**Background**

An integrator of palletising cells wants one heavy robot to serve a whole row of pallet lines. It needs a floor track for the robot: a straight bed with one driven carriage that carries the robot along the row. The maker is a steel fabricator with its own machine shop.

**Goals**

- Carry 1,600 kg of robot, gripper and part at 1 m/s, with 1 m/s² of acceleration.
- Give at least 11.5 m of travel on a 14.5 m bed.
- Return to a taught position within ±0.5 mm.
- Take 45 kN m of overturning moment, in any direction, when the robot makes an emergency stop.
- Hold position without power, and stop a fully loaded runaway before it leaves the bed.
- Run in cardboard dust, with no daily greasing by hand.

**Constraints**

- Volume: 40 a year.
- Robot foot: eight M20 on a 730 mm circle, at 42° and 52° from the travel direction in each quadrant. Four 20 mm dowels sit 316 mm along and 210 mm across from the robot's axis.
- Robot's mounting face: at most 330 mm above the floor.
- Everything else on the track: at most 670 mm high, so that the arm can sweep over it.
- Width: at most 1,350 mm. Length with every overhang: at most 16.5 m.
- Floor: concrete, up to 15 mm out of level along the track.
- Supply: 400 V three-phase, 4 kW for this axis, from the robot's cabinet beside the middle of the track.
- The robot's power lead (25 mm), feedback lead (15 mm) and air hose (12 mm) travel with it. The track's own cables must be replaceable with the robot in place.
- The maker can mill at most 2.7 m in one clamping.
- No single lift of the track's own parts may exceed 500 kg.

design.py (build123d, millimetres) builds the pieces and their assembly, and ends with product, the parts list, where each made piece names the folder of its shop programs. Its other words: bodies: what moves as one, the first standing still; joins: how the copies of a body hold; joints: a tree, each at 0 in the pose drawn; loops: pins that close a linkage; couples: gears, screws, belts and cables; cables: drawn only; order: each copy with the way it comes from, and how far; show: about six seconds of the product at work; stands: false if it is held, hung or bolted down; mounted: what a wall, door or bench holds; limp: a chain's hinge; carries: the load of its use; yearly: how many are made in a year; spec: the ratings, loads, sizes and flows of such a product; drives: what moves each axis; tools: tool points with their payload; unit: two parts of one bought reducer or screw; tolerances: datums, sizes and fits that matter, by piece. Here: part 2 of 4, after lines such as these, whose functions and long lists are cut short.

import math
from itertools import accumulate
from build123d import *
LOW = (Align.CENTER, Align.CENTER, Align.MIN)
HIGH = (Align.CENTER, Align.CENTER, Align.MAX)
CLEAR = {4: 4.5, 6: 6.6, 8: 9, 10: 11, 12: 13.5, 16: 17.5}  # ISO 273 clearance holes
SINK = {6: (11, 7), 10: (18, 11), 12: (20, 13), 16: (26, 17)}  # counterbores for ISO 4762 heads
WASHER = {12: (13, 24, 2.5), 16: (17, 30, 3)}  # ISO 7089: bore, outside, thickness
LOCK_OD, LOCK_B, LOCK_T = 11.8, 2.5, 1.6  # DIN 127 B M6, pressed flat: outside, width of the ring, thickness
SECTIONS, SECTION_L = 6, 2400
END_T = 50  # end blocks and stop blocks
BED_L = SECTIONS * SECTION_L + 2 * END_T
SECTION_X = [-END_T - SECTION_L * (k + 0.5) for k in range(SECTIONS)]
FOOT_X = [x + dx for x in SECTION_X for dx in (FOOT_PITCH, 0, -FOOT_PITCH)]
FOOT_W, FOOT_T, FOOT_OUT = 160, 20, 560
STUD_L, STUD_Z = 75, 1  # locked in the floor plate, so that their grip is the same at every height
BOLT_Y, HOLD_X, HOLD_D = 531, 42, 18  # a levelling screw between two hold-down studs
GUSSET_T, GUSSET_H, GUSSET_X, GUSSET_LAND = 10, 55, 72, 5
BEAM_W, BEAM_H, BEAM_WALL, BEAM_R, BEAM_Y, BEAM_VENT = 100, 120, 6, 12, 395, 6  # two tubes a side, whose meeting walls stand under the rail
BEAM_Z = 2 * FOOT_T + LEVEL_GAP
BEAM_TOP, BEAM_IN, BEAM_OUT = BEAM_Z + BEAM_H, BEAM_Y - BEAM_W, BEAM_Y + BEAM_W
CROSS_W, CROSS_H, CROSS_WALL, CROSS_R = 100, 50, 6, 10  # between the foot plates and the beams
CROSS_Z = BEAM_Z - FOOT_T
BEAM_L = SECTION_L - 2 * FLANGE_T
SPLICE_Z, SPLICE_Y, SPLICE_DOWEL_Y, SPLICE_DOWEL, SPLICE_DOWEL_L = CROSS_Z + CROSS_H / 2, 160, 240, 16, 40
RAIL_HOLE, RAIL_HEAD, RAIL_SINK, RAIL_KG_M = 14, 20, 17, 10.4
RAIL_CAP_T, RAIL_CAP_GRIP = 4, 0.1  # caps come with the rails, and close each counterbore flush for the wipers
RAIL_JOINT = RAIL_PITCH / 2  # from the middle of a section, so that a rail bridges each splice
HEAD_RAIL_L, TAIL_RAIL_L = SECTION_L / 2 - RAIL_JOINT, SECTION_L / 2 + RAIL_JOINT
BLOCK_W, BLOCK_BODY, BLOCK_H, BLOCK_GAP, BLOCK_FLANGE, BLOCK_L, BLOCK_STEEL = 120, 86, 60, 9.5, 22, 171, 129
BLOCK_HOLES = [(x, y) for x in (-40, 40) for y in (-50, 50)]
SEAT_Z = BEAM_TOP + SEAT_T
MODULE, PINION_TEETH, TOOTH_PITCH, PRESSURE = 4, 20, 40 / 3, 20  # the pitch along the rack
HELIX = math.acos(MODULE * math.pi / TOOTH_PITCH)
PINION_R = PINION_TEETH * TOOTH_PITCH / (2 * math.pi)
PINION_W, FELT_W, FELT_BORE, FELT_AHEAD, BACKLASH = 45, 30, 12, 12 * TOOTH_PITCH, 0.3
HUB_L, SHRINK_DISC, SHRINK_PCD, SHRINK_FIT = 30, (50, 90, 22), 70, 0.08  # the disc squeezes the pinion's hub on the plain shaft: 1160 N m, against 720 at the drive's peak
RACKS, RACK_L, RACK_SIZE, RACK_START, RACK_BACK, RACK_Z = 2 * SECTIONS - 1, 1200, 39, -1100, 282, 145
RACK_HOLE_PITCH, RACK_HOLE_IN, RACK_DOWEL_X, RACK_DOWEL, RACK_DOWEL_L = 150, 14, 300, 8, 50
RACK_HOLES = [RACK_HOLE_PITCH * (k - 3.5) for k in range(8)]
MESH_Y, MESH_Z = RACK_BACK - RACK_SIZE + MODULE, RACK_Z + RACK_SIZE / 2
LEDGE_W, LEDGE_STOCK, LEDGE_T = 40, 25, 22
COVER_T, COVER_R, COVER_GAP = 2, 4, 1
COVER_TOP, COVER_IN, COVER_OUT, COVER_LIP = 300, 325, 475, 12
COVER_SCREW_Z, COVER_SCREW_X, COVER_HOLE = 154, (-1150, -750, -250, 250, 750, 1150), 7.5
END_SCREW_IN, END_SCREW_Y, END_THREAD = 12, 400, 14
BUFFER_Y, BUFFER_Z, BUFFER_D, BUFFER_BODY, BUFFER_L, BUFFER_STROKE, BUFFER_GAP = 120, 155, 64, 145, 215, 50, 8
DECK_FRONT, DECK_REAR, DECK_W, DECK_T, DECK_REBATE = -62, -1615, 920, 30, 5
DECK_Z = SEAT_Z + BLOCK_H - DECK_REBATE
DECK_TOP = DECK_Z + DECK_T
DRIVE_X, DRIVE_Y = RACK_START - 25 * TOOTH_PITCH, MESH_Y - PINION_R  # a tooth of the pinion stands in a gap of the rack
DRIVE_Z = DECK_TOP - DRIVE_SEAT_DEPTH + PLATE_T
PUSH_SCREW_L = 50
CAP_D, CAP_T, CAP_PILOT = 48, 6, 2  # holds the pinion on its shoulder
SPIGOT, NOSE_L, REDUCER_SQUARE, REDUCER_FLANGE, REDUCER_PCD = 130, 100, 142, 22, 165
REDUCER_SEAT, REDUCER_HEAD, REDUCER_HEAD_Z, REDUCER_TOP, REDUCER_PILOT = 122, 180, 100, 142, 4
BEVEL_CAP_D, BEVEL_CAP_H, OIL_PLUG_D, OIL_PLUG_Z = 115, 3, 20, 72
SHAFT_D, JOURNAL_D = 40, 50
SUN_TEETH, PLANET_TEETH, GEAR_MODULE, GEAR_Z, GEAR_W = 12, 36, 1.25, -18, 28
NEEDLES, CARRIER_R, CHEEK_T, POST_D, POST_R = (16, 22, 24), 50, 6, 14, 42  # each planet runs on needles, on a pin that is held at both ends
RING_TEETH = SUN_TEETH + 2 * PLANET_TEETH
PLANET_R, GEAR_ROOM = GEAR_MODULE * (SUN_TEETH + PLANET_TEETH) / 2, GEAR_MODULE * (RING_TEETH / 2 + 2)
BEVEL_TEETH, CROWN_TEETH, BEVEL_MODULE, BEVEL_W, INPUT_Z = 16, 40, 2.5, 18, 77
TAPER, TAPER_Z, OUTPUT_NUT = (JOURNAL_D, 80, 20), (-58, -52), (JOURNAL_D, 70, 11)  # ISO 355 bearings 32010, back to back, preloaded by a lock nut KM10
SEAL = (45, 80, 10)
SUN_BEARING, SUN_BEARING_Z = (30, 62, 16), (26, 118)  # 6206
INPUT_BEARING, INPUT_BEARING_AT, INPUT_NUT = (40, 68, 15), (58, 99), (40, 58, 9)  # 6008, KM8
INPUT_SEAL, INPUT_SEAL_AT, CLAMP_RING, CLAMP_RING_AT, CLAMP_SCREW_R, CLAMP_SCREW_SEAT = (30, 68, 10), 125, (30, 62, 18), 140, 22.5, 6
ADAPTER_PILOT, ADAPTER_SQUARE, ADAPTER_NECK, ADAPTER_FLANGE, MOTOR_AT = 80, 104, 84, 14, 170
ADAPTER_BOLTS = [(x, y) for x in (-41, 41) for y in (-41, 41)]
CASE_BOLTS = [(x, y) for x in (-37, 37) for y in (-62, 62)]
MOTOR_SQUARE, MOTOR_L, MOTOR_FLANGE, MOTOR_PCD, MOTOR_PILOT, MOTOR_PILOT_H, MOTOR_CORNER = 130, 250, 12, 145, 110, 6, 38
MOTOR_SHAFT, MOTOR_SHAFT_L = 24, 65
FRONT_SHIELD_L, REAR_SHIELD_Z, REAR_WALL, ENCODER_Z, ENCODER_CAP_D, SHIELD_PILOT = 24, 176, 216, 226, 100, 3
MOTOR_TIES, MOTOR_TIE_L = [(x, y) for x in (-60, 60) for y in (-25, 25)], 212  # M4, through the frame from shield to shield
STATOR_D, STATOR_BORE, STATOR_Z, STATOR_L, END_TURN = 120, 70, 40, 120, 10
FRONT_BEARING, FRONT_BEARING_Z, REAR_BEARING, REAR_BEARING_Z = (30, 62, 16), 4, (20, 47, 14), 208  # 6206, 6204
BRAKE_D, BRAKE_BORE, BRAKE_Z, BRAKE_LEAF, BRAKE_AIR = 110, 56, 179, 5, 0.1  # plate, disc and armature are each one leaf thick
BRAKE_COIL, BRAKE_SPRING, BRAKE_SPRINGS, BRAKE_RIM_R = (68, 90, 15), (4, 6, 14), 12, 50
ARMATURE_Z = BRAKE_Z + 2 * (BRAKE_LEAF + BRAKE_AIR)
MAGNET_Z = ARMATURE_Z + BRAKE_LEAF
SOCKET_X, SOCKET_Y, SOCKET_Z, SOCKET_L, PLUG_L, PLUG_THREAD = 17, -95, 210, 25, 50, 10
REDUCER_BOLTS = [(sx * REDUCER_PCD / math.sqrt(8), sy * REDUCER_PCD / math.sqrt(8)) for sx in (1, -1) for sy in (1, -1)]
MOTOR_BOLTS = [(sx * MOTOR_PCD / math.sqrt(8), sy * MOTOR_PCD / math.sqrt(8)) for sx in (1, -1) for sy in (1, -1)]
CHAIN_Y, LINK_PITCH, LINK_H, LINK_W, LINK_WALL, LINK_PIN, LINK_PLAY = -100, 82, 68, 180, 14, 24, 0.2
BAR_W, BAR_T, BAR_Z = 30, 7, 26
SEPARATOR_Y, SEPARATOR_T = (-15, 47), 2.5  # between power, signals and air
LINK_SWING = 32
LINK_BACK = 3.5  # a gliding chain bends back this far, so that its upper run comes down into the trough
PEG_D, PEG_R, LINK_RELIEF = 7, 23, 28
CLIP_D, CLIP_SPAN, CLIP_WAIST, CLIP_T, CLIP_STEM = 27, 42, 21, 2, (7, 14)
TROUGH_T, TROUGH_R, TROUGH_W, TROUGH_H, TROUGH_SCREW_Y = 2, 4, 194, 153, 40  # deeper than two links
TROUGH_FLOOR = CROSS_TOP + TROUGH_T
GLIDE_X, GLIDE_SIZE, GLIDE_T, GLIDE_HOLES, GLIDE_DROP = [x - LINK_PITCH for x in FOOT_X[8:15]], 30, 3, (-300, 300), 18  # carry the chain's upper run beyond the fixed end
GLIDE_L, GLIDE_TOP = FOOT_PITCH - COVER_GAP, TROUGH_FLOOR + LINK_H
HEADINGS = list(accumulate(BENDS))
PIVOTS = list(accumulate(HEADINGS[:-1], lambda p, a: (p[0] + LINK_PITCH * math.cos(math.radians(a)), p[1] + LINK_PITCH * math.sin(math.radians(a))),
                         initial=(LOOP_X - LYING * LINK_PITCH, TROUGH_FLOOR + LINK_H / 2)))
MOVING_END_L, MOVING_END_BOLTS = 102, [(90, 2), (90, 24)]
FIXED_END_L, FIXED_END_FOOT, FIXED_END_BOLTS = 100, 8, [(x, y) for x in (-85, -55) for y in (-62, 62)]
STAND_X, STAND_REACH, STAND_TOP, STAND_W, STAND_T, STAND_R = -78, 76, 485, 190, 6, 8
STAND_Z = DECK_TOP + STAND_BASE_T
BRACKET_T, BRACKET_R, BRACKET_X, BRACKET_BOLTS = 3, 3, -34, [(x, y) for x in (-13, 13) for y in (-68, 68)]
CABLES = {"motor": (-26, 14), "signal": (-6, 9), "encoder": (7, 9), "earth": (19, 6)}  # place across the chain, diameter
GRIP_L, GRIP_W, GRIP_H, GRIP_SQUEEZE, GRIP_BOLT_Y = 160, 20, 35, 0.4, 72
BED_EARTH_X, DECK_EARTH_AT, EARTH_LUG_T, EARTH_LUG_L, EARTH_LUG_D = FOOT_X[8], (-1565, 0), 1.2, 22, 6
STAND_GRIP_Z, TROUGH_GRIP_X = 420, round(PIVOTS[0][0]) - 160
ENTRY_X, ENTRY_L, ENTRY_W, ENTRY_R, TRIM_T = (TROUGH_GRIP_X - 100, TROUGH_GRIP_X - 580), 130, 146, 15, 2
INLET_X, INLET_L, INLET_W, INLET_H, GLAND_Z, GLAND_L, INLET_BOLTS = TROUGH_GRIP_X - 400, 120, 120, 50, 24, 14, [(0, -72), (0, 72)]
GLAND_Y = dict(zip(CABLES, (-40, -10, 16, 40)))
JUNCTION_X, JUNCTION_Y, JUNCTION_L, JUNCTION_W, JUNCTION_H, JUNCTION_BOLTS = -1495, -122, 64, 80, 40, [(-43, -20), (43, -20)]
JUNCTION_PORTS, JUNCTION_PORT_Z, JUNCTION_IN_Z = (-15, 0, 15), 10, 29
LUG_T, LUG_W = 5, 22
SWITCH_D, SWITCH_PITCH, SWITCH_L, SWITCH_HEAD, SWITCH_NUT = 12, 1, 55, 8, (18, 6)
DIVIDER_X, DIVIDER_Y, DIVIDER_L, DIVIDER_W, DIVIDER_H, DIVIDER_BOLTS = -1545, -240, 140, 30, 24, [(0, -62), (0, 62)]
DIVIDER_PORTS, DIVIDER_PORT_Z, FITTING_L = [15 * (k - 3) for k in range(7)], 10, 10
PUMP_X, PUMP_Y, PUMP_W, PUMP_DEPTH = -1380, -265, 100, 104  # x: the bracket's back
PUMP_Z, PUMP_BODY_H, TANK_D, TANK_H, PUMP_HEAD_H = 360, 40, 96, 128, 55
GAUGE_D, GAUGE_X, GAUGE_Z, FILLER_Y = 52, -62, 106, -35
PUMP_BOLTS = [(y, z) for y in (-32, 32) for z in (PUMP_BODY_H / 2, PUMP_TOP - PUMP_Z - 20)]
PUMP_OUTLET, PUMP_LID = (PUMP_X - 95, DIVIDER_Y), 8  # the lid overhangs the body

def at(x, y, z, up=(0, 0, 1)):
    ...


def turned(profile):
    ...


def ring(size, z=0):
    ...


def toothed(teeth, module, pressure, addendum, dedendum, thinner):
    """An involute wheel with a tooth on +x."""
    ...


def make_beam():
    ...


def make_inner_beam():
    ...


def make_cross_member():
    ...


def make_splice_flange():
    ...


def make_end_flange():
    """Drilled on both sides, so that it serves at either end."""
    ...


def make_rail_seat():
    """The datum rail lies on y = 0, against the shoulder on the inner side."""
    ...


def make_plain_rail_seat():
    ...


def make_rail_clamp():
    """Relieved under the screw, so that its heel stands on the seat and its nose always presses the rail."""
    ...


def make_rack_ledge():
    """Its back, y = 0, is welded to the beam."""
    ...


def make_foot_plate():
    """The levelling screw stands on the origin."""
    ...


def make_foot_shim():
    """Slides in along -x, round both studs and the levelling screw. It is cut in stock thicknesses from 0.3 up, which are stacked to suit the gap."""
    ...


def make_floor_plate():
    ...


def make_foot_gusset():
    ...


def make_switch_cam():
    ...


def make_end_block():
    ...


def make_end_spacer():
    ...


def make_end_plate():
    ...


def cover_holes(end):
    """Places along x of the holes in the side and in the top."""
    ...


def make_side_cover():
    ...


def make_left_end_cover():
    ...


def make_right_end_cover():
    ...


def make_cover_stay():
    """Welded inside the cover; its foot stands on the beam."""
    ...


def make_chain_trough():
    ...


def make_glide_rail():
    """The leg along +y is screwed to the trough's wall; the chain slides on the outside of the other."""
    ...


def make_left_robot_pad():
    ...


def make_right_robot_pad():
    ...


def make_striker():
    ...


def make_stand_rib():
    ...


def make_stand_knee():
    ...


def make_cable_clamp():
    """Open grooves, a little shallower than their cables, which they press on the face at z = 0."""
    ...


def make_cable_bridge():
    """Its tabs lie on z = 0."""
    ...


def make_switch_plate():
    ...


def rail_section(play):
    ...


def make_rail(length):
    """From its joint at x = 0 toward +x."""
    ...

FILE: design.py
def make_rail_cap():
    """Its top is z = 0."""
    with BuildPart() as cap:
        Cylinder((RAIL_HEAD + RAIL_CAP_GRIP) / 2, RAIL_CAP_T, align=HIGH)
        chamfer(cap.edges().sort_by(Axis.Z)[0], 0.5)
    return cap.part


def make_guide_block():
    with BuildPart() as block:
        with Locations((0, 0, BLOCK_H)):
            Box(BLOCK_STEEL, BLOCK_W, BLOCK_FLANGE, align=HIGH)
            Box(BLOCK_STEEL, BLOCK_BODY, BLOCK_H - BLOCK_GAP, align=HIGH)
        chamfer(block.edges().filter_by(Axis.X).group_by(Axis.Z)[-1], 1)
        with Locations((0, 0, BLOCK_GAP)):  # end caps with their wipers
            Box(BLOCK_L, BLOCK_BODY - 2, BLOCK_H - BLOCK_GAP - 2, align=LOW)
        with BuildSketch(Plane.YZ):
            add(rail_section(0.05))
        extrude(amount=BLOCK_L, both=True, mode=Mode.SUBTRACT)
        with Locations(*[(x, y, BLOCK_H) for x, y in BLOCK_HOLES]):
            Cylinder(12 / 2, BLOCK_FLANGE, align=HIGH, mode=Mode.SUBTRACT)
    return block.part


ACROSS_PRESSURE = math.atan(math.tan(math.radians(PRESSURE)) / math.cos(HELIX))


def make_rack():
    """The pitch line is the x axis; right-hand teeth, toward -y. Its dowel holes come at 7.7, and are drawn as reamed."""
    lean, slope, back = RACK_SIZE / 2 * math.tan(HELIX), math.tan(ACROSS_PRESSURE), RACK_SIZE - MODULE
    mouth, floor, count = TOOTH_PITCH / 4 + MODULE * slope, TOOTH_PITCH / 4 - 1.25 * MODULE * slope, round(RACK_L / TOOTH_PITCH / 2) + 2
    teeth = [(k * TOOTH_PITCH - lean + x, y) for k in range(-count, count + 1) for x, y in ((-mouth, -MODULE), (-floor, 1.25 * MODULE), (floor, 1.25 * MODULE), (mouth, -MODULE))]
    with BuildPart() as rack:
        with BuildSketch(Plane.XY.offset(-RACK_SIZE / 2)):
            Polygon(*teeth, (teeth[-1][0], back), (teeth[0][0], back), align=None)
        extrude(amount=RACK_SIZE / math.cos(HELIX), dir=(math.sin(HELIX), 0, math.cos(HELIX)))
        Box(RACK_L, 3 * RACK_SIZE, 2 * RACK_SIZE, mode=Mode.INTERSECT)
        with Locations(*[(x, back - RACK_HOLE_IN, RACK_SIZE / 2) for x in RACK_HOLES]):
            CounterBoreHole(CLEAR[10] / 2, SINK[10][0] / 2, SINK[10][1])
        with Locations(*[(s * RACK_DOWEL_X, back - RACK_HOLE_IN) for s in (1, -1)]):
            Hole(RACK_DOWEL / 2)
    return rack.part


def helical_wheel(width):
    """Left-hand teeth; at mid-height one of them stands on +x."""
    twist = math.degrees(width * math.tan(HELIX) / PINION_R)
    face = Pos(0, 0, -width / 2) * Rot(0, 0, twist / 2) * toothed(PINION_TEETH, TOOTH_PITCH / math.pi, ACROSS_PRESSURE, MODULE, 1.25 * MODULE, BACKLASH)
    return Solid.extrude_linear_with_rotation(face, (0, 0, 0), (0, 0, width), -twist)


def make_pinion():
    with BuildPart() as pinion:
        add(helical_wheel(PINION_W))
        with Locations((0, 0, -PINION_W / 2)):
            Cylinder(SHRINK_DISC[0] / 2, HUB_L, align=HIGH)
        with Locations((0, 0, PINION_W / 2)):
            CounterSinkHole(SHAFT_D / 2, SHAFT_D / 2 + 0.5, counter_sink_angle=90)
    return pinion.part


def make_shrink_disc():
    """Eight screws draw two thrust rings up a double cone; their heads are below z = 0."""
    bore, outside, wide = SHRINK_DISC
    with BuildPart() as disc:
        add(ring((bore - SHRINK_FIT, outside, wide)))
        add(ring((bore + 8, outside, 3), (wide - 3) / 2), mode=Mode.SUBTRACT)
        with PolarLocations(SHRINK_PCD / 2, 8):
            Cylinder(6 / 2, wide, align=LOW)
        with BuildSketch():
            with PolarLocations(SHRINK_PCD / 2, 8):
                RegularPolygon(NUT[6][0] / 2, 6, major_radius=False)
        extrude(amount=-4)
    return disc.part


def make_felt_pinion():
    with BuildPart() as wheel:
        add(helical_wheel(FELT_W))
        Hole(FELT_BORE / 2)
    return wheel.part


def make_felt_axle():
    journal, half, top = FELT_BORE / 2 - 0.05, FELT_W / 2 + 0.1, DECK_Z - MESH_Z
    with BuildPart() as axle:
        add(turned([(0, -half - 3), (15, -half - 3), (15, -half), (journal, -half), (journal, half), (15, half), (15, half + 3), (11, half + 5), (11, top), (0, top)]))
        with Locations((0, 0, top)):
            Hole(10 / 2, 20)
    return axle.part


# ---- Bought: reducer. z = 0 is the face that it is screwed down on; the input side is built along its own axis, from where that meets the output's.

PINION_TOP = MESH_Z + PINION_W / 2 - DRIVE_Z
HUB_END = PINION_TOP - PINION_W - HUB_L
SHAFT_END = HUB_END + CAP_PILOT + 1
CARRIER_Z, CHEEK_Z = TAPER_Z[1] + TAPER[2], GEAR_Z + GEAR_W + 0.2
BEVEL_CAP_Z = SUN_BEARING_Z[1] + 2


def planet_gear(teeth, addendum, dedendum, thinner):
    return toothed(teeth, GEAR_MODULE, math.radians(PRESSURE), addendum * GEAR_MODULE, dedendum * GEAR_MODULE, thinner)


def bevel_gear(teeth, mate, back):
    """Its apex is the origin, its back lies at z = back, and a gap stands on +x."""
    cone, pressure, distance = math.atan2(teeth, mate), math.radians(PRESSURE), BEVEL_MODULE * math.hypot(teeth, mate) / 2
    r, toe = distance * math.tan(cone), 1 - BEVEL_W / distance  # r: of the spur wheel on the back cone
    roll = lambda radius: math.tan(a := math.acos(min(r * math.cos(pressure) / radius, 1))) - a
    half_gap = lambda h: (r + h) * ((math.pi * BEVEL_MODULE / 2 + BACKLASH) / (2 * r) + roll(r + h) - roll(r))
    heel = lambda h, y=0: Vector(distance * math.sin(cone) + h * math.cos(cone), y, distance * math.cos(cone) - h * math.sin(cone))
    depth = 1.25 * BEVEL_MODULE
    tip, root = heel(0.9 * BEVEL_MODULE), heel(-depth - 1)
    left, right = ([heel(h, s * half_gap(h)) for h in (-depth, 0, depth)] for s in (1, -1))
    gap = lambda f: Wire([*[Edge.make_three_point_arc(*[p * f for p in flank]) for flank in (left, right)], *[Edge.make_line(left[k] * f, right[k] * f) for k in (0, -1)]])
    with BuildPart(mode=Mode.PRIVATE) as gear:
        add(turned([(0, toe * root.Z), *[(p.X, p.Z) for p in (root * toe, tip * toe, tip, root)], (root.X, back), (0, back)]))
        with PolarLocations(0, teeth):
            add(Solid.make_loft([gap(toe - 0.01), gap(1.01)], ruled=True), mode=Mode.SUBTRACT)
    return gear.part


def make_reducer_housing():
    nose, seat = SPIGOT / 2 - 0.015, TAPER[1] / 2
    with BuildPart() as housing:
        with BuildSketch():
            RectangleRounded(REDUCER_SQUARE, REDUCER_SQUARE, 10)
        extrude(amount=REDUCER_FLANGE)
        add(turned([(0, -NOSE_L), (nose - 12, -NOSE_L), (nose - 12, -48), (nose, -38), (nose, 0), (0, 0)]))
        add(turned([(0, -NOSE_L), (seat, -NOSE_L), (seat, TAPER_Z[0]), (seat - 4, TAPER_Z[0]), (seat - 4, TAPER_Z[1]), (seat, TAPER_Z[1]), (seat, CARRIER_Z - 1),
                    (GEAR_ROOM, CARRIER_Z - 1), (GEAR_ROOM, GEAR_Z), (0, GEAR_Z)]), mode=Mode.SUBTRACT)
        with BuildSketch(Plane.XY.offset(GEAR_Z)):  # the ring gear
            add(planet_gear(RING_TEETH, 1.25, 0.9, -0.06), rotation=180 / RING_TEETH)
        extrude(amount=GEAR_W, mode=Mode.SUBTRACT)
        with Locations((0, 0, GEAR_Z + GEAR_W)):
            Cylinder(GEAR_ROOM, REDUCER_FLANGE, align=LOW, mode=Mode.SUBTRACT)
        with Locations(*REDUCER_BOLTS):
            Hole(CLEAR[10] / 2)
        with Locations(*[at(x, y, 0, (0, 0, -1)) for x, y in CASE_BOLTS]):
            CounterBoreHole(CLEAR[6] / 2, SINK[6][0] / 2, SINK[6][1])
    return housing.part


def make_bevel_housing():
    """Piloted and screwed on the planetary stage; the four mounting screws go through both."""
    side, seat, floor = Plane.YZ.offset(-REDUCER_HEAD / 2), SUN_BEARING[1] / 2, SUN_BEARING_Z[0] + SUN_BEARING[2]
    with BuildPart() as housing:
        with BuildSketch(Plane.XY.offset(REDUCER_HEAD_Z)):
            RectangleRounded(REDUCER_HEAD, REDUCER_HEAD, 10)
        extrude(amount=REDUCER_TOP - REDUCER_HEAD_Z)
        chamfer(housing.edges().group_by(Axis.Z)[-1], 2)
        with BuildSketch(Plane.XY.offset(REDUCER_FLANGE)):
            RectangleRounded(REDUCER_SQUARE, REDUCER_SQUARE, 10)
            Rectangle(REDUCER_HEAD / 2, ADAPTER_SQUARE, align=(Align.MAX, Align.CENTER))
        extrude(amount=REDUCER_HEAD_Z - REDUCER_FLANGE)
        with Locations((0, 0, REDUCER_FLANGE)):
            Cylinder(GEAR_ROOM, REDUCER_PILOT, align=HIGH)
        add(turned([(0, 0), (seat - 3, 0), (seat - 3, SUN_BEARING_Z[0]), (seat, SUN_BEARING_Z[0]), (seat, floor), (GEAR_ROOM, floor), (GEAR_ROOM, BEVEL_CAP_Z),
                    (BEVEL_CAP_D / 2, BEVEL_CAP_Z), (BEVEL_CAP_D / 2, REDUCER_TOP), (0, REDUCER_TOP)]), mode=Mode.SUBTRACT)
        with BuildSketch(side):
            with Locations((0, INPUT_Z)):
                Circle(ADAPTER_PILOT / 2)
        extrude(amount=REDUCER_HEAD / 2 - INPUT_BEARING_AT[0] + 8, mode=Mode.SUBTRACT)
        with BuildSketch(side):
            with Locations(*[(y, INPUT_Z + z) for y, z in ADAPTER_BOLTS]):
                Circle(8 / 2)
        extrude(amount=19, mode=Mode.SUBTRACT)
        with Locations(at(REDUCER_SQUARE / 2, 0, OIL_PLUG_Z, (1, 0, 0))):
            Cylinder(12 / 2, 20, align=HIGH, mode=Mode.SUBTRACT)
        with Locations(*[(x, y, REDUCER_TOP) for x, y in REDUCER_BOLTS]):
            CounterBoreHole(CLEAR[10] / 2, SINK[10][0] / 2, REDUCER_TOP - REDUCER_SEAT)
        with Locations(*[(x, y, REDUCER_FLANGE) for x, y in CASE_BOLTS]):
            Cylinder(6 / 2, 18, align=LOW, mode=Mode.SUBTRACT)
    return housing.part


def make_bevel_cap():
    """Screws into the housing and carries the sun shaft's upper bearing."""
    r, seat, roof, top = BEVEL_CAP_D / 2, SUN_BEARING[1] / 2, SUN_BEARING_Z[1] + SUN_BEARING[2], REDUCER_TOP + BEVEL_CAP_H
    with BuildPart() as cap:
        add(turned([(seat, BEVEL_CAP_Z), (r, BEVEL_CAP_Z), (r, top - 1), (r - 1, top), (0, top), (0, roof + 3), (seat - 3, roof + 3), (seat - 3, roof), (seat, roof)]))
        with Locations((0, 0, top)), PolarLocations(r - 13, 2):  # for a pin spanner
            Hole(4, 6)
    return cap.part


def make_oil_plug():
    return socket_screw(12, 12, [(OIL_PLUG_D / 2, 0), (OIL_PLUG_D / 2, 4)], 4, 6)


def make_reducer_adapter():
    """Carries the input shaft's bearings and seal, and the motor's flange."""
    face, seat, (first, second), hub = REDUCER_HEAD / 2, INPUT_BEARING[1] / 2, INPUT_BEARING_AT, CLAMP_RING_AT + CLAMP_RING[2] / 2
    with BuildPart() as adapter:
        add(turned([(0, first), (ADAPTER_PILOT / 2, first), (ADAPTER_PILOT / 2, face), (ADAPTER_NECK / 2, face), (ADAPTER_NECK / 2, MOTOR_AT), (0, MOTOR_AT)]))
        for z, square, bolts, d in ((face, ADAPTER_SQUARE, ADAPTER_BOLTS, CLEAR[8]), (MOTOR_AT - ADAPTER_FLANGE, MOTOR_SQUARE, MOTOR_BOLTS, 8)):
            with BuildSketch(Plane.XY.offset(z)):
                RectangleRounded(square, square, 6)
                with Locations(*bolts):
                    Circle(d / 2, mode=Mode.SUBTRACT)
            extrude(amount=ADAPTER_FLANGE)
        Hole(seat)
        add(ring((2 * seat - 6, 2 * seat, second - first - INPUT_BEARING[2]), first + INPUT_BEARING[2]))
        with Locations((0, 0, MOTOR_AT)):
            Hole(MOTOR_PILOT / 2, MOTOR_PILOT_H + 1)
        chamfer(adapter.edges().filter_by(GeomType.CIRCLE).filter_by(lambda e: e.radius == MOTOR_PILOT / 2).sort_by(Axis.Z)[-1], 1)
        with Locations(at(0, CLAMP_SCREW_R, hub, (1, 0, 0))):  # a key reaches the clamp ring's screw from above
            Cylinder(5, MOTOR_SQUARE, align=LOW, mode=Mode.SUBTRACT)
    return adapter.part


def make_output_shaft():
    """One piece with the planet carrier, whose cheek stands on three posts."""
    land, nut = SEAL[0] / 2, TAPER_Z[0] - TAPER[2] - OUTPUT_NUT[2]
    with BuildPart() as shaft:
        add(turned([(0, SHAFT_END), (SHAFT_D / 2 - 1, SHAFT_END), (SHAFT_D / 2, SHAFT_END + 1), (SHAFT_D / 2, PINION_TOP), (land, PINION_TOP), (land, nut), (JOURNAL_D / 2, nut), (JOURNAL_D / 2, CARRIER_Z),
                    (JOURNAL_D / 2 + 5, CARRIER_Z), (JOURNAL_D / 2 + 5, CARRIER_Z + 1), (CARRIER_R, CARRIER_Z + 1), (CARRIER_R, GEAR_Z - 0.2), (0, GEAR_Z - 0.2)]))
        with Locations((0, 0, GEAR_Z + GEAR_W / 2)), PolarLocations(POST_R, 3, 60):
            Cylinder(POST_D / 2, GEAR_W + 1)
        add(ring((GEAR_MODULE * (SUN_TEETH + 6), 2 * CARRIER_R, CHEEK_T), CHEEK_Z))
        with PolarLocations(PLANET_R, 3):
            add(make_planet_pin(), mode=Mode.SUBTRACT)
        with Locations((0, 0, SHAFT_END)):
            Hole(12 / 2, 28)
    return shaft.part


def make_planet_pin():
    return ring((0, NEEDLES[0], CHEEK_Z + CHEEK_T - CARRIER_Z - 3), CARRIER_Z + 3)


def make_planet_needles():
    bore, outside, wide = NEEDLES
    return ring((bore + 0.04, outside, wide), (GEAR_W - wide) / 2)


def make_planet():
    with BuildPart() as planet:
        with BuildSketch():
            add(planet_gear(PLANET_TEETH, 0.9, 1.25, 0.06), rotation=180 / PLANET_TEETH)
            Circle(NEEDLES[1] / 2, mode=Mode.SUBTRACT)
        extrude(amount=GEAR_W)
    return planet.part


def make_sun():
    """The sun with its shaft and the crown wheel."""
    r, (low, high), wide, neck = SUN_BEARING[0] / 2, SUN_BEARING_Z, SUN_BEARING[2], CHEEK_Z + CHEEK_T + 2
    crown = bevel_gear(CROWN_TEETH, BEVEL_TEETH, INPUT_Z - low - wide - 5)
    with BuildPart() as sun:
        with BuildSketch(Plane.XY.offset(GEAR_Z)):
            add(planet_gear(SUN_TEETH, 1, 1.25, 0.1))
        extrude(amount=neck - GEAR_Z)
        add(turned([(0, neck), (r, neck), (r, low + wide), (r + 3, low + wide), (r + 3, high), (r, high), (r, high + wide), (0, high + wide)]))
        with Locations(Location((0, 0, INPUT_Z), (180, 0, 0))):
            add(crown)
    return sun.part


def make_input_shaft():
    """The bevel pinion, and the slit hub that takes the motor's shaft."""
    r, hub, first, step, end = INPUT_BEARING[0] / 2, CLAMP_RING[0] / 2, INPUT_BEARING_AT[0], INPUT_SEAL_AT - 1, CLAMP_RING_AT + CLAMP_RING[2]
    pinion = bevel_gear(BEVEL_TEETH, CROWN_TEETH, first)
    with BuildPart() as shaft:
        add(pinion, rotation=(0, 0, 180 / BEVEL_TEETH))
        add(turned([(0, first - 4), (r + 3, first - 4), (r + 3, first), (r, first), (r, step), (hub, step), (hub, end), (0, end)]))
        with Locations((0, 0, end)):
            CounterSinkHole(MOTOR_SHAFT / 2, MOTOR_SHAFT / 2 + 0.5, MOTOR_SHAFT_L + end - MOTOR_AT + 2, counter_sink_angle=90)
            Box(1.5, 2 * hub, CLAMP_RING[2] + 3, align=HIGH, mode=Mode.SUBTRACT)
    return shaft.part


def make_clamp_ring():
    """Slit on +y; an M8 screw draws it shut on the hub."""
    _, outside, wide = CLAMP_RING
    with BuildPart() as collar:
        add(ring(CLAMP_RING, -wide / 2))
        Box(2, outside, wide, align=(Align.CENTER, Align.MIN, Align.CENTER), mode=Mode.SUBTRACT)
        with Locations(at(CLAMP_SCREW_SEAT, CLAMP_SCREW_R, 0, (1, 0, 0))):
            Cylinder(HEAD[8][0] / 2 + 0.5, outside, align=LOW, mode=Mode.SUBTRACT)
            Hole(8 / 2)
            Hole(CLEAR[8] / 2, CLAMP_SCREW_SEAT)
    return collar.part


def make_lock_nut(size):
    """DIN 981."""
    _, outside, wide = size
    with BuildPart() as nut:
        add(ring(size))
        with PolarLocations(outside / 2, 4):
            Box(5, 6, wide, align=LOW, mode=Mode.SUBTRACT)
    return nut.part


def make_taper_cone():
    """Inner ring with its rollers; the wide end is at the top."""
    bore, outside, wide = TAPER
    return turned([(bore / 2, 1), (outside / 2 - 8.03, 1), (outside / 2 - 3.03, wide - 4), (bore / 2 + 5, wide - 2), (bore / 2 + 5, wide), (bore / 2, wide)])


def make_taper_cup():
    _, outside, wide = TAPER
    return turned([(outside / 2 - 8, 0), (outside / 2, 0), (outside / 2, wide - 4), (outside / 2 - 3, wide - 4), (outside / 2 - 8, 1)])


def make_shaft_seal(size):
    """DIN 3760 A: the air side lies on z = 0, the lip with its garter spring faces the grease."""
    r, room, wide = size[0] / 2, (size[1] - size[0]) / 2, size[2]
    case = [(0.93, 0), (1, 0.1), (1, 0.9), (0.93, 1), (0.76, 1), (0.72, 0.95), (0.72, 0.28)]
    lip = [(0.3, 0.28), (0.25, 0.42), (0.3, 0.56), (0.3, 0.76), (0.36, 0.8), (0.36, 0.88), (0.3, 0.95), (0.23, 0.95), (0, 0.72), (0.205, 0.28), (0.22, 0)]
    with BuildPart() as seal:
        with BuildSketch(Plane.XZ):
            Polygon(*[(r + a * room, b * wide) for a, b in case], *[(r + a * wide, b * wide) for a, b in lip], align=None)
            with Locations((r + 0.34 * wide, 0.66 * wide)):
                Circle(0.07 * wide)
        revolve(axis=Axis.Z)
    return seal.part


def bearing_ring(size, outer):
    """One ring of a deep-groove ball bearing; the row of balls goes with the inner one."""
    bore, outside, wide = size
    middle, ball = (bore + outside) / 4, 0.15 * (outside - bore)
    with BuildPart() as race:
        with BuildSketch(Plane.XZ):
            edge, land = (outside / 2, middle + 0.6 * ball) if outer else (bore / 2, middle - 0.6 * ball)
            with Locations(((edge + land) / 2, wide / 2)):
                Rectangle(abs(edge - land), wide)
            with Locations((middle, wide / 2)):
                Circle(ball + 0.03 * outer, mode=Mode.SUBTRACT if outer else Mode.ADD)
        revolve(axis=Axis.Z)
    return race.part


# ---- Bought: servo motor. z = 0 is its flange's face. The small screws of its brake, encoder and cap are left off


def motor_body(start, stop, tie=CLEAR[4]):
    """A length of the frame, whose corners give way to the flange's screws."""
    with BuildPart(mode=Mode.PRIVATE) as body:
        with BuildSketch(Plane.XY.offset(start)) as outline:
            Rectangle(MOTOR_SQUARE, MOTOR_SQUARE)
            chamfer(outline.vertices(), MOTOR_CORNER)
            with Locations(*MOTOR_TIES):
                Circle(tie / 2, mode=Mode.SUBTRACT)
        extrude(amount=stop - start)
    return body.part


def make_motor_front_shield():
    seat, top = FRONT_BEARING[1] / 2, FRONT_SHIELD_L + SHIELD_PILOT
    with BuildPart() as shield:
        with BuildSketch():
            RectangleRounded(MOTOR_SQUARE, MOTOR_SQUARE, 6)
            with Locations(*MOTOR_BOLTS):
                Circle(CLEAR[8] / 2, mode=Mode.SUBTRACT)
        extrude(amount=MOTOR_FLANGE)
        add(motor_body(MOTOR_FLANGE, FRONT_SHIELD_L, tie=4))
        add(ring((STATOR_D - 6, STATOR_D, SHIELD_PILOT), FRONT_SHIELD_L))
        Cylinder((MOTOR_PILOT - 0.03) / 2, MOTOR_PILOT_H, align=HIGH)
        add(turned([(0, -MOTOR_PILOT_H), (FRONT_BEARING[0] / 2 + 0.3, -MOTOR_PILOT_H), (FRONT_BEARING[0] / 2 + 0.3, 0), (seat - 3, 0), (seat - 3, FRONT_BEARING_Z), (seat, FRONT_BEARING_Z), (seat, top), (0, top)]),
            mode=Mode.SUBTRACT)
    return shield.part


def make_motor_housing():
    with BuildPart() as housing:
        add(motor_body(FRONT_SHIELD_L, REAR_SHIELD_Z))
        Hole(STATOR_D / 2)
    return housing.part


def make_motor_rear_shield():
    """Holds the brake and the rear bearing."""
    room, seat, shoulder = BRAKE_D / 2 + 2, REAR_BEARING[1] / 2, REAR_BEARING_Z + REAR_BEARING[2]
    with BuildPart() as shield:
        add(motor_body(REAR_SHIELD_Z, ENCODER_Z))
        add(ring((2 * room, STATOR_D, SHIELD_PILOT), REAR_SHIELD_Z - SHIELD_PILOT))
        with Locations((SOCKET_X, SOCKET_Y, SOCKET_Z), (-SOCKET_X, SOCKET_Y, SOCKET_Z)):  # angled M23 sockets
            with Locations((0, -13, 0)):
                Box(26, -SOCKET_Y - room + 13, 26, align=(Align.CENTER, Align.MIN, Align.CENTER))
            Cylinder(23 / 2, SOCKET_L, align=HIGH)
        add(turned([(0, REAR_SHIELD_Z), (room, REAR_SHIELD_Z), (room, REAR_WALL), (BRAKE_BORE / 2, REAR_WALL), (BRAKE_BORE / 2, REAR_BEARING_Z), (seat, REAR_BEARING_Z), (seat, shoulder),
                    (seat - 3, shoulder), (seat - 3, ENCODER_Z), (0, ENCODER_Z)]), mode=Mode.SUBTRACT)
    return shield.part


def make_motor_stator():
    with BuildPart() as stator:
        add(ring((STATOR_BORE, STATOR_D, STATOR_L), STATOR_Z))
        with PolarLocations((STATOR_BORE + STATOR_D) / 4 - 2, 12):  # tooth coils
            with Locations((0, 0, STATOR_Z + STATOR_L / 2)):
                Box(15, 18, STATOR_L + 2 * END_TURN)
    return stator.part


def make_motor_rotor():
    shaft, front, rear, magnets, top = MOTOR_SHAFT / 2, FRONT_BEARING[0] / 2, REAR_BEARING[0] / 2, STATOR_BORE / 2 - 1, STATOR_Z + STATOR_L
    shoulder = FRONT_BEARING_Z + FRONT_BEARING[2]
    return turned([(0, -MOTOR_SHAFT_L), (shaft - 0.5, -MOTOR_SHAFT_L), (shaft, 0.5 - MOTOR_SHAFT_L), (shaft, -MOTOR_PILOT_H), (front, -MOTOR_PILOT_H), (front, shoulder), (front + 3, shoulder),
                   (front + 3, STATOR_Z), (magnets, STATOR_Z), (magnets, top), (rear + 3, top), (rear + 3, REAR_BEARING_Z), (rear, REAR_BEARING_Z), (rear, ENCODER_Z), (5, ENCODER_Z),
                   (5, ENCODER_Z + 8), (0, ENCODER_Z + 8)])


def make_brake_body():
    """The magnet, with the coil's groove and a pocket for each spring."""
    with BuildPart() as magnet:
        add(ring((BRAKE_BORE, BRAKE_D, REAR_WALL - MAGNET_Z), MAGNET_Z))
        add(make_brake_coil(), mode=Mode.SUBTRACT)
        with PolarLocations(BRAKE_RIM_R, BRAKE_SPRINGS, 180 / BRAKE_SPRINGS):
            add(ring((0, BRAKE_SPRING[1] + 0.4, BRAKE_SPRING[2]), MAGNET_Z), mode=Mode.SUBTRACT)
    return magnet.part


def make_brake_coil():
    return ring(BRAKE_COIL, MAGNET_Z)


def make_brake_spring():
    return ring(BRAKE_SPRING)


def make_brake_plate():
    """Stands off the magnet on three pillars, which guide the armature."""
    with BuildPart() as plate:
        add(ring((BRAKE_BORE, BRAKE_D, BRAKE_LEAF), BRAKE_Z))
        with Locations((0, 0, BRAKE_Z)), PolarLocations(BRAKE_RIM_R, 3):
            Cylinder(3.5, MAGNET_Z - BRAKE_Z, align=LOW)
    return plate.part

def make_brake_armature():
    with BuildPart() as armature:
        add(ring((BRAKE_BORE, BRAKE_D, BRAKE_LEAF), ARMATURE_Z))
        with Locations((0, 0, MAGNET_Z)), PolarLocations(BRAKE_RIM_R, 3):
            Hole(3.6)
    return armature.part


def make_brake_disc():
    return ring((REAR_BEARING[0] + 6, 2 * BRAKE_RIM_R - 9, BRAKE_LEAF), BRAKE_Z + BRAKE_LEAF + BRAKE_AIR)


def make_encoder_disc():
    return turned([(5, ENCODER_Z), (9, ENCODER_Z), (9, ENCODER_Z + 7), (18, ENCODER_Z + 7), (18, ENCODER_Z + 9), (5, ENCODER_Z + 9)])


def make_encoder_board():
    with BuildPart() as board:
        with Locations((0, 0, ENCODER_Z)), PolarLocations(30, 3):
            Cylinder(3, 10, align=LOW)
        with Locations((0, 0, ENCODER_Z + 10)):
            Cylinder(35, 1.6, align=LOW)
            with GridLocations(26, 20, 2, 2):
                Box(14, 10, 3.6, align=LOW)
    return board.part


def make_encoder_cap():
    r = ENCODER_CAP_D / 2
    return turned([(r - 3, ENCODER_Z), (r, ENCODER_Z), (r, MOTOR_L - 2), (r - 2, MOTOR_L), (0, MOTOR_L), (0, MOTOR_L - 2), (r - 3, MOTOR_L - 2)])


def make_motor_plug():
    """M23 coupling nut at z = 0, lead toward -z."""
    return turned([(23 / 2, 0), (14, 0), (14, -18), (12.5, -18), (12.5, -38), (10, -PLUG_L), (0, -PLUG_L), (0, -PLUG_THREAD), (23 / 2, -PLUG_THREAD)])


# ---- Bought: energy chain. A link's eyes are on the y axis, its pins one pitch along +x; it bends toward +z.


def link_part(eyes, pins, start=0, stop=LINK_PITCH):
    outer, inner, middle, track = LINK_W / 2, LINK_W / 2 - LINK_WALL, (LINK_W - LINK_WALL) / 2, (PEG_D + LINK_PLAY) / 2
    ends = [(0, eyes, True), (LINK_PITCH, pins, False)]
    with BuildPart() as link:
        with BuildSketch(Plane.XZ.offset(inner)):
            with Locations(((start + stop) / 2, 0)):
                Rectangle(stop - start, LINK_H)
            with Locations(*[(x, 0) for x, jointed, _ in ends if jointed]):
                Circle(LINK_H / 2)
        extrude(amount=LINK_WALL)
        for x, jointed, outside in ends:
            if jointed:  # half of the wall gives way to the next link
                with BuildSketch(Plane.XZ.offset(middle + (LINK_PLAY / 2 if outside else -LINK_PLAY / 2))):
                    with Locations((x, 0)):
                        Circle(LINK_H / 2 + 2 * LINK_PLAY)
                        Rectangle(LINK_RELIEF, LINK_H)
                extrude(amount=-LINK_WALL if outside else LINK_WALL, mode=Mode.SUBTRACT)
        if eyes:
            with BuildSketch(Plane.XZ):
                Circle((LINK_PIN + LINK_PLAY) / 2)
            extrude(amount=outer, mode=Mode.SUBTRACT)
            with BuildSketch(Plane.XZ.offset(middle)):  # the track of the neighbour's peg
                Circle(PEG_R + track)
                Circle(PEG_R - track, mode=Mode.SUBTRACT)
                Polygon((0, 0), *[(LINK_H * math.tan(math.radians(a)), LINK_H) for a in (LINK_SWING, -LINK_BACK)], align=None, mode=Mode.INTERSECT)
                with PolarLocations(PEG_R, 2, 90 - LINK_SWING, LINK_SWING + LINK_BACK, endpoint=True):
                    Circle(track)
            extrude(amount=4.5, mode=Mode.SUBTRACT)
        if pins:
            with BuildSketch(Plane.XZ.offset(inner)):
                with Locations((LINK_PITCH, 0)):
                    Circle(LINK_PIN / 2)
            extrude(amount=LINK_WALL - LINK_PLAY)
            with BuildSketch(Plane.XZ.offset(inner)):
                with Locations((LINK_PITCH, PEG_R)):
                    Circle(PEG_D / 2)
            extrude(amount=LINK_WALL / 2 + 4)
        with Locations((LINK_PITCH / 2, 0, 0)):
            Box(CLIP_STEM[0], LINK_W, CLIP_STEM[1], mode=Mode.SUBTRACT)
        mirror(about=Plane.XZ)
        with Locations((LINK_PITCH / 2, 0, BAR_Z), (LINK_PITCH / 2, 0, -BAR_Z)):  # crossbars
            Box(BAR_W, 2 * inner - 1, BAR_T)
            Box(BAR_W / 2, 2 * inner + 1, BAR_T)
        with Locations(*[(LINK_PITCH / 2, y, 0) for y in SEPARATOR_Y]):
            Box(BAR_W / 2, SEPARATOR_T, 2 * BAR_Z)
    return link.part


def make_chain_link():
    return link_part(True, True)


def make_chain_moving_end():
    with BuildPart() as end:
        add(link_part(True, False, stop=MOVING_END_L))
        with Locations(*[at(x, 0, z, (0, 1, 0)) for x, z in MOVING_END_BOLTS]):
            Hole(6 / 2)
    return end.part


def make_chain_fixed_end():
    with BuildPart() as end:
        add(link_part(False, True, start=LINK_PITCH - FIXED_END_L))
        with Locations((LINK_PITCH - FIXED_END_L, 0, -LINK_H / 2)):
            Box(FIXED_END_L - LINK_H / 2 - 8, LINK_W, FIXED_END_FOOT, align=(Align.MIN, Align.CENTER, Align.MIN))
        with Locations(*[(LINK_PITCH + x, y, FIXED_END_FOOT - LINK_H / 2) for x, y in FIXED_END_BOLTS]):
            Cylinder(CLEAR[6] / 2, FIXED_END_FOOT, align=HIGH, mode=Mode.SUBTRACT)
            Cylinder(SINK[6][0] / 2, LINK_H, align=LOW, mode=Mode.SUBTRACT)
    return end.part


def make_chain_clip():
    """Snaps through a link's wall; its two lobes keep the neighbours' plates on their pins."""
    half = LINK_WALL / 2 + LINK_PLAY
    with BuildPart() as clip:
        with BuildSketch(Plane.XZ.offset(half)):
            Rectangle(CLIP_SPAN, CLIP_WAIST)
            with GridLocations(CLIP_SPAN, 0, 2, 1):
                Circle(CLIP_D / 2)
        extrude(amount=CLIP_T)
        mirror(about=Plane.XZ)
        Box(CLIP_STEM[0], 2 * half, CLIP_STEM[1])
    return clip.part


# ---- Bought: buffers, pump, boxes, switches


def make_buffer_body():
    r = BUFFER_D / 2
    return turned([(8, 0), (r, 0), (r, BUFFER_BODY - 3), (r - 3, BUFFER_BODY), (10, BUFFER_BODY), (10, BUFFER_BODY - BUFFER_STROKE - 30), (0, BUFFER_BODY - BUFFER_STROKE - 30), (0, 26), (8, 26)])


def make_buffer_plunger():
    cap = BUFFER_BODY + BUFFER_STROKE
    return turned([(0, BUFFER_BODY - 28), (10, BUFFER_BODY - 28), (10, cap), (24, cap), (24, BUFFER_L - 3), (21, BUFFER_L), (0, BUFFER_L)])


def pump_screw_holes(low):
    return [at(0, y, z, (1, 0, 0)) for y, z in PUMP_BOLTS if (z < PUMP_BODY_H) == low]


def make_pump_body():
    """The pump's back is x = 0, its underside z = 0."""
    with BuildPart() as body:
        with BuildSketch():
            with Locations((-PUMP_DEPTH / 2, 0)):
                RectangleRounded(PUMP_DEPTH, PUMP_W, 10)
        extrude(amount=PUMP_BODY_H)
        with Locations(at(GAUGE_X, -PUMP_W / 2, PUMP_BODY_H / 2, (0, -1, 0)), at(-20, -PUMP_W / 2, PUMP_BODY_H / 2, (0, -1, 0))):  # gauge port and relief valve
            Cylinder(11, 18, align=LOW)
        with Locations((GAUGE_X, -PUMP_W / 2 - 10, PUMP_BODY_H / 2)):  # gauge stem
            Cylinder(5, GAUGE_Z - GAUGE_D / 2 - PUMP_BODY_H / 2, align=LOW)
        with Locations(at(-PUMP_DEPTH, FILLER_Y, PUMP_BODY_H / 2, (-1, 0, 0))):  # filler pipe
            Cylinder(10, 60, align=LOW)
        with Locations(*pump_screw_holes(True)):
            Hole(8 / 2, 16)
    return body.part


def make_pump_tank():
    r, top = TANK_D / 2, PUMP_BODY_H + TANK_H
    with BuildPart() as tank:
        with Locations((-PUMP_DEPTH / 2, 0, 0)):
            add(turned([(r - 4, PUMP_BODY_H), (r, PUMP_BODY_H), (r, top), (r - 4, top)]))
    return tank.part


def make_pump_head():
    """Lid with the 24 V gear motor and its timer."""
    low, lid = PUMP_BODY_H + TANK_H, 14
    with BuildPart() as head:
        with BuildSketch(Plane.XY.offset(low)):
            with Locations((-(PUMP_DEPTH + PUMP_LID) / 2, 0)):
                RectangleRounded(PUMP_DEPTH + PUMP_LID, PUMP_W, 10)
        extrude(amount=lid)
        with BuildSketch(Plane.XY.offset(low + lid)):
            with Locations((-PUMP_DEPTH / 2 + 8, 0)):
                RectangleRounded(PUMP_DEPTH - 16, PUMP_W - 4, 6)
        extrude(amount=PUMP_HEAD_H - lid)
        chamfer(head.edges().group_by(Axis.Z)[-1], 3)
        with Locations(at(GAUGE_X + 18, -PUMP_W / 2, low + 7, (0, -1, 0))):  # knob
            Cylinder(7, 12, align=LOW)
        with Locations(*pump_screw_holes(False)):
            Hole(8 / 2, 16)
    return head.part


def make_pump_gauge():
    r = GAUGE_D / 2
    return turned([(0, -9), (r, -9), (r, 9), (r - 1, 11), (r - 4, 11), (r - 4, 9), (0, 9)])


def make_filler_coupling():
    return turned([(0, 0), (16, 0), (24, 6), (24, 26), (16, 32), (0, 32)])


def make_filler_cap():
    return turned([(0, 32), (18, 32), (18, 62), (13, 68), (0, 68)])


def lugged_box(long, wide, high, bolts, glands):
    with BuildPart() as box:
        with BuildSketch():
            RectangleRounded(long, wide, 6)
        extrude(amount=high)
        chamfer(box.edges().group_by(Axis.Z)[-1], 2)
        with Locations(*bolts):
            Box(LUG_W + 6, LUG_W + 6, LUG_T, align=LOW)
            Hole(CLEAR[6] / 2)
        for place, d in glands:
            with Locations(place):
                Cylinder(d / 2, GLAND_L, align=LOW)
    return box.part


def make_connector_box():
    """Glands toward the chain, keyed sockets toward the cabinet."""
    glands = [(at(INLET_L / 2, GLAND_Y[name], GLAND_Z, (1, 0, 0)), d + 10) for name, (_, d) in CABLES.items()]
    return lugged_box(INLET_L, INLET_W, INLET_H, INLET_BOLTS, glands + [(at(-INLET_L / 2, y, GLAND_Z, (-1, 0, 0)), 28) for y in (-38, 0, 38)])


def make_entry_trim():
    """A rubber channel round the edge of an opening in the trough's floor."""
    with BuildPart() as trim:
        with BuildSketch(Plane.XY.offset(-TRIM_T), Plane.XY.offset(TROUGH_T)):
            RectangleRounded(ENTRY_L + 2 * TRIM_T, ENTRY_W + 2 * TRIM_T, ENTRY_R + TRIM_T)
        extrude(amount=TRIM_T)
        with BuildSketch():
            RectangleRounded(ENTRY_L, ENTRY_W, ENTRY_R)
        extrude(amount=TROUGH_T)
        with BuildSketch():
            RectangleRounded(ENTRY_L - 3 * TRIM_T, ENTRY_W - 3 * TRIM_T, ENTRY_R - 1.5 * TRIM_T)
        extrude(amount=TROUGH_T + TRIM_T, both=True, mode=Mode.SUBTRACT)
    return trim.part


def make_junction_box():
    """The signal cable comes from behind, the switches' leads from the near side, and the pump's leaves through the lid."""
    glands = [(at(x, -JUNCTION_W / 2, JUNCTION_PORT_Z, (0, -1, 0)), 12) for x in JUNCTION_PORTS]
    glands += [(at(-JUNCTION_L / 2, CHAIN_Y + CABLES["signal"][0] - JUNCTION_Y, JUNCTION_IN_Z, (-1, 0, 0)), 17), (at(0, 0, JUNCTION_H), 14)]
    return lugged_box(JUNCTION_L, JUNCTION_W, JUNCTION_H, JUNCTION_BOLTS, glands)


def make_grease_divider():
    """The inlet looks along +x, the seven outlets along -x."""
    with BuildPart() as block:
        Box(DIVIDER_W, DIVIDER_L, DIVIDER_H, align=LOW)
        with Locations(at(DIVIDER_W / 2, 0, DIVIDER_PORT_Z, (1, 0, 0)), *[at(-DIVIDER_W / 2, y, DIVIDER_PORT_Z, (-1, 0, 0)) for y in DIVIDER_PORTS]):
            Cylinder(5, FITTING_L, align=LOW)
        with Locations(*DIVIDER_BOLTS):
            Hole(CLEAR[6] / 2)
    return block.part


def make_switch():
    """A threaded barrel that senses toward -z; its lead leaves the head toward -x."""
    with BuildPart() as switch:
        Cylinder(SWITCH_D / 2, SWITCH_L, align=LOW)
        with Locations((0, 0, SWITCH_L)):
            Box(SWITCH_HEAD, SWITCH_HEAD, SWITCH_HEAD, align=LOW)
    return switch.part


def make_earth_lug():
    """Crimped ring terminal; the lead comes along +x."""
    with BuildPart() as lug:
        with BuildSketch():
            Circle(6)
            Rectangle(EARTH_LUG_L, EARTH_LUG_D - 1, align=(Align.MIN, Align.CENTER))
        extrude(amount=EARTH_LUG_T)
        Hole(CLEAR[6] / 2)
        with Locations(at(EARTH_LUG_L, 0, EARTH_LUG_D / 2 + 0.2, (1, 0, 0))):
            Cylinder(EARTH_LUG_D / 2, 12, align=HIGH)
    return lug.part


# ---- Bought: fasteners. Those on the carriage, and the pinion's, go in with medium threadlocker.

HEAD = {4: (7, 3), 6: (10, 5), 8: (13, 6), 10: (16, 8), 12: (18, 10), 16: (24, 14)}  # ISO 4762: head, key
NUT = {6: (10, 5.2), 10: (16, 8.4), 12: SWITCH_NUT, 16: (24, 14.8)}  # ISO 4032, and 4035 for the switches: across flats, height
SCREWS = {"Levelling screw": (16, 55), "Splice screw": (16, 65), "Rail screw": (12, 35), "Rail clamp screw": (6, 20), "Rack screw": (10, 45),
          "End screw": (16, 80), "End plate screw": (12, 30), "Tie screw": (16, 100), "Stop screw": (16, 55), "Buffer screw": (16, 80), "Block screw": (12, 30), "Drive plate screw": (12, 45),
          "Push block screw": (10, 45), "Reducer screw": (10, 140), "Motor screw": (8, 25), "Pinion screw": (12, 30), "Felt axle screw": (10, 35),
          "Stand screw": (10, 30), "Bracket screw": (6, 10), "Chain end screw": (6, 16), "Feed screw": (6, 20), "Feed clamp screw": (6, 45), "Cable clamp screw": (6, 45), "Earth screw": (6, 12),
          "Junction box screw": (6, 16), "Divider screw": (6, 35), "Switch plate screw": (6, 16), "Pump foot screw": (8, 25), "Pump screw": (8, 20)}
UNIT_SCREWS = {"Reducer case screw": (6, 30), "Adapter screw": (8, 30), "Clamp ring screw": (8, 20), "Motor tie screw": (4, MOTOR_TIE_L)}  # come with the reducer and the motor
BUTTON_SCREWS = {"Cover screw": 10, "Trough screw": 10, "Bridge screw": 10, "Duct screw": 10, "Glide rail screw": 12}


def socket_screw(d, length, head, high, key):
    with BuildPart() as screw:
        add(turned([(0, -length), (d / 2 - 0.5, -length), (d / 2, 0.5 - length), (d / 2, 0), *head, (0, high)]))
        with BuildSketch(Plane.XY.offset(high)):
            RegularPolygon(key / 2, 6, major_radius=False)
        extrude(amount=-0.55 * high, mode=Mode.SUBTRACT)
    return screw.part


def make_cap_screw(d, length):
    r = HEAD[d][0] / 2
    return socket_screw(d, length, [(r, 0), (r, 0.9 * d), (r - 0.1 * d, d)], d, HEAD[d][1])


def make_button_screw(length):
    """ISO 7380 M6."""
    return socket_screw(6, length, [(5.25, 0), (5.25, 0.5), (4.3, 2), (2.6, 3.3)], 3.3, 4)


def make_push_screw():
    """ISO 4017 M10, threaded to the head."""
    with BuildPart() as screw:
        add(turned([(0, -PUSH_SCREW_L), (4.4, -PUSH_SCREW_L), (5, 0.6 - PUSH_SCREW_L), (5, 0), (0, 0)]))
        with BuildSketch():
            RegularPolygon(NUT[10][0] / 2, 6, major_radius=False)
        extrude(amount=6.4)
    return screw.part


def make_stud():
    return turned([(0, -STUD_L), (7.4, -STUD_L), (8, 0.6 - STUD_L), (8, -0.6), (7.4, 0), (0, 0)])


def make_nut(d):
    with BuildPart() as nut:
        with BuildSketch():
            RegularPolygon(NUT[d][0] / 2, 6, major_radius=False, rotation=30)
            Circle(d / 2, mode=Mode.SUBTRACT)
        extrude(amount=NUT[d][1])
    return nut.part


def make_washer(d):
    bore, outside, thick = WASHER[d]
    return turned([(bore / 2, 0), (outside / 2, 0), (outside / 2, thick), (bore / 2, thick)])


def make_lock_washer():
    with BuildPart() as washer:
        Cylinder(LOCK_OD / 2, LOCK_T, align=LOW)
        Hole(LOCK_OD / 2 - LOCK_B)
        with Locations(Location((LOCK_OD / 2, 0, LOCK_T / 2), (30, 0, 0))):  # the slanting split
            Box(LOCK_OD / 2, 0.4, 4 * LOCK_T, mode=Mode.SUBTRACT)
    return washer.part


def make_dowel(d, length):
    r, lead = d / 2, d / 10
    return turned([(0, 0), (r - lead, 0), (r, lead), (r, length - lead), (r - lead, length), (0, length)])


if __name__ == "__main__":
    DOWN, FLIP, HALF_TURN = (0, 0, -1), Rot(180, 0, 0), Rot(0, 0, 180)
    ACROSS, ALONG = Plane.YZ.location, Plane.XZ.location  # plates that stand across and along the bed
    SIDES = (Location(), HALF_TURN)  # far, near
    halves = [Pos(x, 0, 0) * side for x in SECTION_X for side in SIDES]
    feet = [Pos(x, 0, 0) * side * Pos(0, BOLT_Y, 0) for x in FOOT_X for side in SIDES]
    splices = [x - SECTION_L / 2 for x in SECTION_X[:-1]]
    whole = [Pos(-BED_L / 2, 0, 0) * side for side in SIDES]
    ends = [(0, 1), (-BED_L, -1)]  # where each end lies, and the way out
    end_places = [Pos(x - out * END_T / 2, 0, 0) for x, out in ends]
    glides = [Pos(x, CHAIN_Y, GLIDE_TOP) * side * Pos(0, TROUGH_T - TROUGH_W / 2, 0) * Rot(-90, 0, 0) for x in GLIDE_X for side in SIDES]
    earths = [Pos(BED_EARTH_X, CHAIN_Y, TROUGH_FLOOR) * HALF_TURN, Pos(*DECK_EARTH_AT, DECK_TOP) * Rot(0, 0, -90)]
    middles, lefts, rights = halves[2:-2], (halves[0], halves[-1]), (halves[1], halves[-2])
    cover_screws = [place * spot for group, end in ((middles, 0), (lefts, 1), (rights, -1)) for place in group
                    for spot in [at(x, BEAM_OUT + COVER_T, COVER_SCREW_Z, (0, 1, 0)) for x in cover_holes(end)[0]] + [at(x, END_SCREW_Y, COVER_TOP) for x in cover_holes(end)[1]]]
    joint = BED_L / 2 + SECTION_X[0] + RAIL_JOINT  # the first rail joint, from the middle of the bed
    rail_lines = [place * Pos(0, BEAM_Y, SEAT_Z) for place in whole]
    drive = Pos(DRIVE_X, DRIVE_Y, DRIVE_Z)
    inlet = drive * Pos(0, 0, INPUT_Z) * Rot(0, -90, 0)
    motor, collar = inlet * Pos(0, 0, MOTOR_AT), inlet * Pos(0, 0, CLAMP_RING_AT + CLAMP_RING[2] / 2)
    planets = [drive * Rot(0, 0, 120 * k) * Pos(PLANET_R, 0, 0) for k in range(3)]
    links = [Pos(x, CHAIN_Y, z) * Rot(0, -heading, 0) for (x, z), heading in zip(PIVOTS, HEADINGS)]
    fixed_end = links[0] * Pos(-LINK_PITCH, 0, 0)
    stand, bracket = Pos(STAND_X, CHAIN_Y, STAND_Z), Pos(BRACKET_X, CHAIN_Y, STAND_TOP)
    stand_grip, rear_grip = (Plane((x, CHAIN_Y, z), x_dir=(0, 0, 1), z_dir=(-1, 0, 0)).location for x, z in ((STAND_X - STAND_T / 2, STAND_GRIP_Z), (DECK_REAR, DECK_Z + DECK_T / 2)))
    pump = Pos(PUMP_X, PUMP_Y, PUMP_Z)
    filler = pump * at(-PUMP_DEPTH - 60, FILLER_Y, PUMP_BODY_H / 2, (-1, 0, 0))
    feed_seats = [FIXED_END_FOOT] * 4 + [GRIP_H] * 2 + [LUG_T] * 2

    beam, cross_member, flange, rail_seat, rail_clamp, ledge = make_beam(), make_cross_member(), make_splice_flange(), make_rail_seat(), make_rail_clamp(), make_rack_ledge()
    foot_plate, foot_gusset, floor_plate, cam, end_flange, end_block, end_plate = make_foot_plate(), make_foot_gusset(), make_floor_plate(), make_switch_cam(), make_end_flange(), make_end_block(), make_end_plate()
    spacer, side_cover, left_cover, right_cover, chain_trough = make_end_spacer(), make_side_cover(), make_left_end_cover(), make_right_end_cover(), make_chain_trough()
    rail, head_rail, tail_rail, guide_block, rack = make_rail(SECTION_L), make_rail(HEAD_RAIL_L), make_rail(TAIL_RAIL_L), make_guide_block(), make_rack()
    left_pad, right_pad, striker, rib, knee, grip = make_left_robot_pad(), make_right_robot_pad(), make_striker(), make_stand_rib(), make_stand_knee(), make_cable_clamp()
    planet, cone, cup, plug, link, clip = make_planet(), make_taper_cone(), make_taper_cup(), make_motor_plug(), make_chain_link(), make_chain_clip()
    stay, glide_rail, bridge, switch_plate, earth_lug, lock_washer = make_cover_stay(), make_glide_rail(), make_cable_bridge(), make_switch_plate(), make_earth_lug(), make_lock_washer()
    buffer_body, plunger, switch, washers = make_buffer_body(), make_buffer_plunger(), make_switch(), {d: make_washer(d) for d in WASHER}
    nuts, splice_dowel, rack_dowel = {d: make_nut(d) for d in NUT}, make_dowel(SPLICE_DOWEL, SPLICE_DOWEL_L), make_dowel(RACK_DOWEL, RACK_DOWEL_L)
    screw, push_screw = {name: make_cap_screw(*size) for name, size in (SCREWS | UNIT_SCREWS).items()}, make_push_screw()
    button = {name: make_button_screw(length) for name, length in BUTTON_SCREWS.items()}
    inner_beam, plain_seat, shim, stud, trim = make_inner_beam(), make_plain_rail_seat(), make_foot_shim(), make_stud(), make_entry_trim()
    planet_pin, needles, brake_spring, rail_cap = make_planet_pin(), make_planet_needles(), make_brake_spring(), make_rail_cap()
    sun_races, input_races = ([bearing_ring(size, outer) for outer in (False, True)] for size in (SUN_BEARING, INPUT_BEARING))

    assembly = Compound(children=[
        *[p * Pos(0, BEAM_Y + BEAM_W / 2, BEAM_Z + BEAM_H / 2) * beam for p in halves],  # Beam
        *[p * Pos(0, BEAM_Y - BEAM_W / 2, BEAM_Z + BEAM_H / 2) * inner_beam for p in halves],  # Inner beam
        *[Pos(x, 0, CROSS_Z + CROSS_H / 2) * cross_member for x in FOOT_X],  # Cross member
        *[p * Pos(BEAM_L / 2, 0, 0) * ACROSS * flange for p in halves[1:-1]],  # Splice flange
        *[p * Pos(BEAM_L / 2, 0, 0) * ACROSS * end_flange for p in (halves[0], halves[-1])],  # End flange
        *[p * Pos(0, BEAM_Y, BEAM_TOP) * rail_seat for p in halves[::2]],  # Rail seat
        *[p * Pos(0, BEAM_Y, BEAM_TOP) * plain_seat for p in halves[1::2]],  # Plain rail seat
        *[Pos(x, BEAM_IN, RACK_Z - LEDGE_T) * ledge for x in SECTION_X],  # Rack ledge
        *[p * Pos(0, 0, BEAM_Z - FOOT_T) * foot_plate for p in feet],  # Foot plate
        *[p * Pos(s * GUSSET_X, BEAM_OUT - BOLT_Y, BEAM_Z) * ACROSS * foot_gusset for p in feet for s in (1, -1)],  # Foot gusset
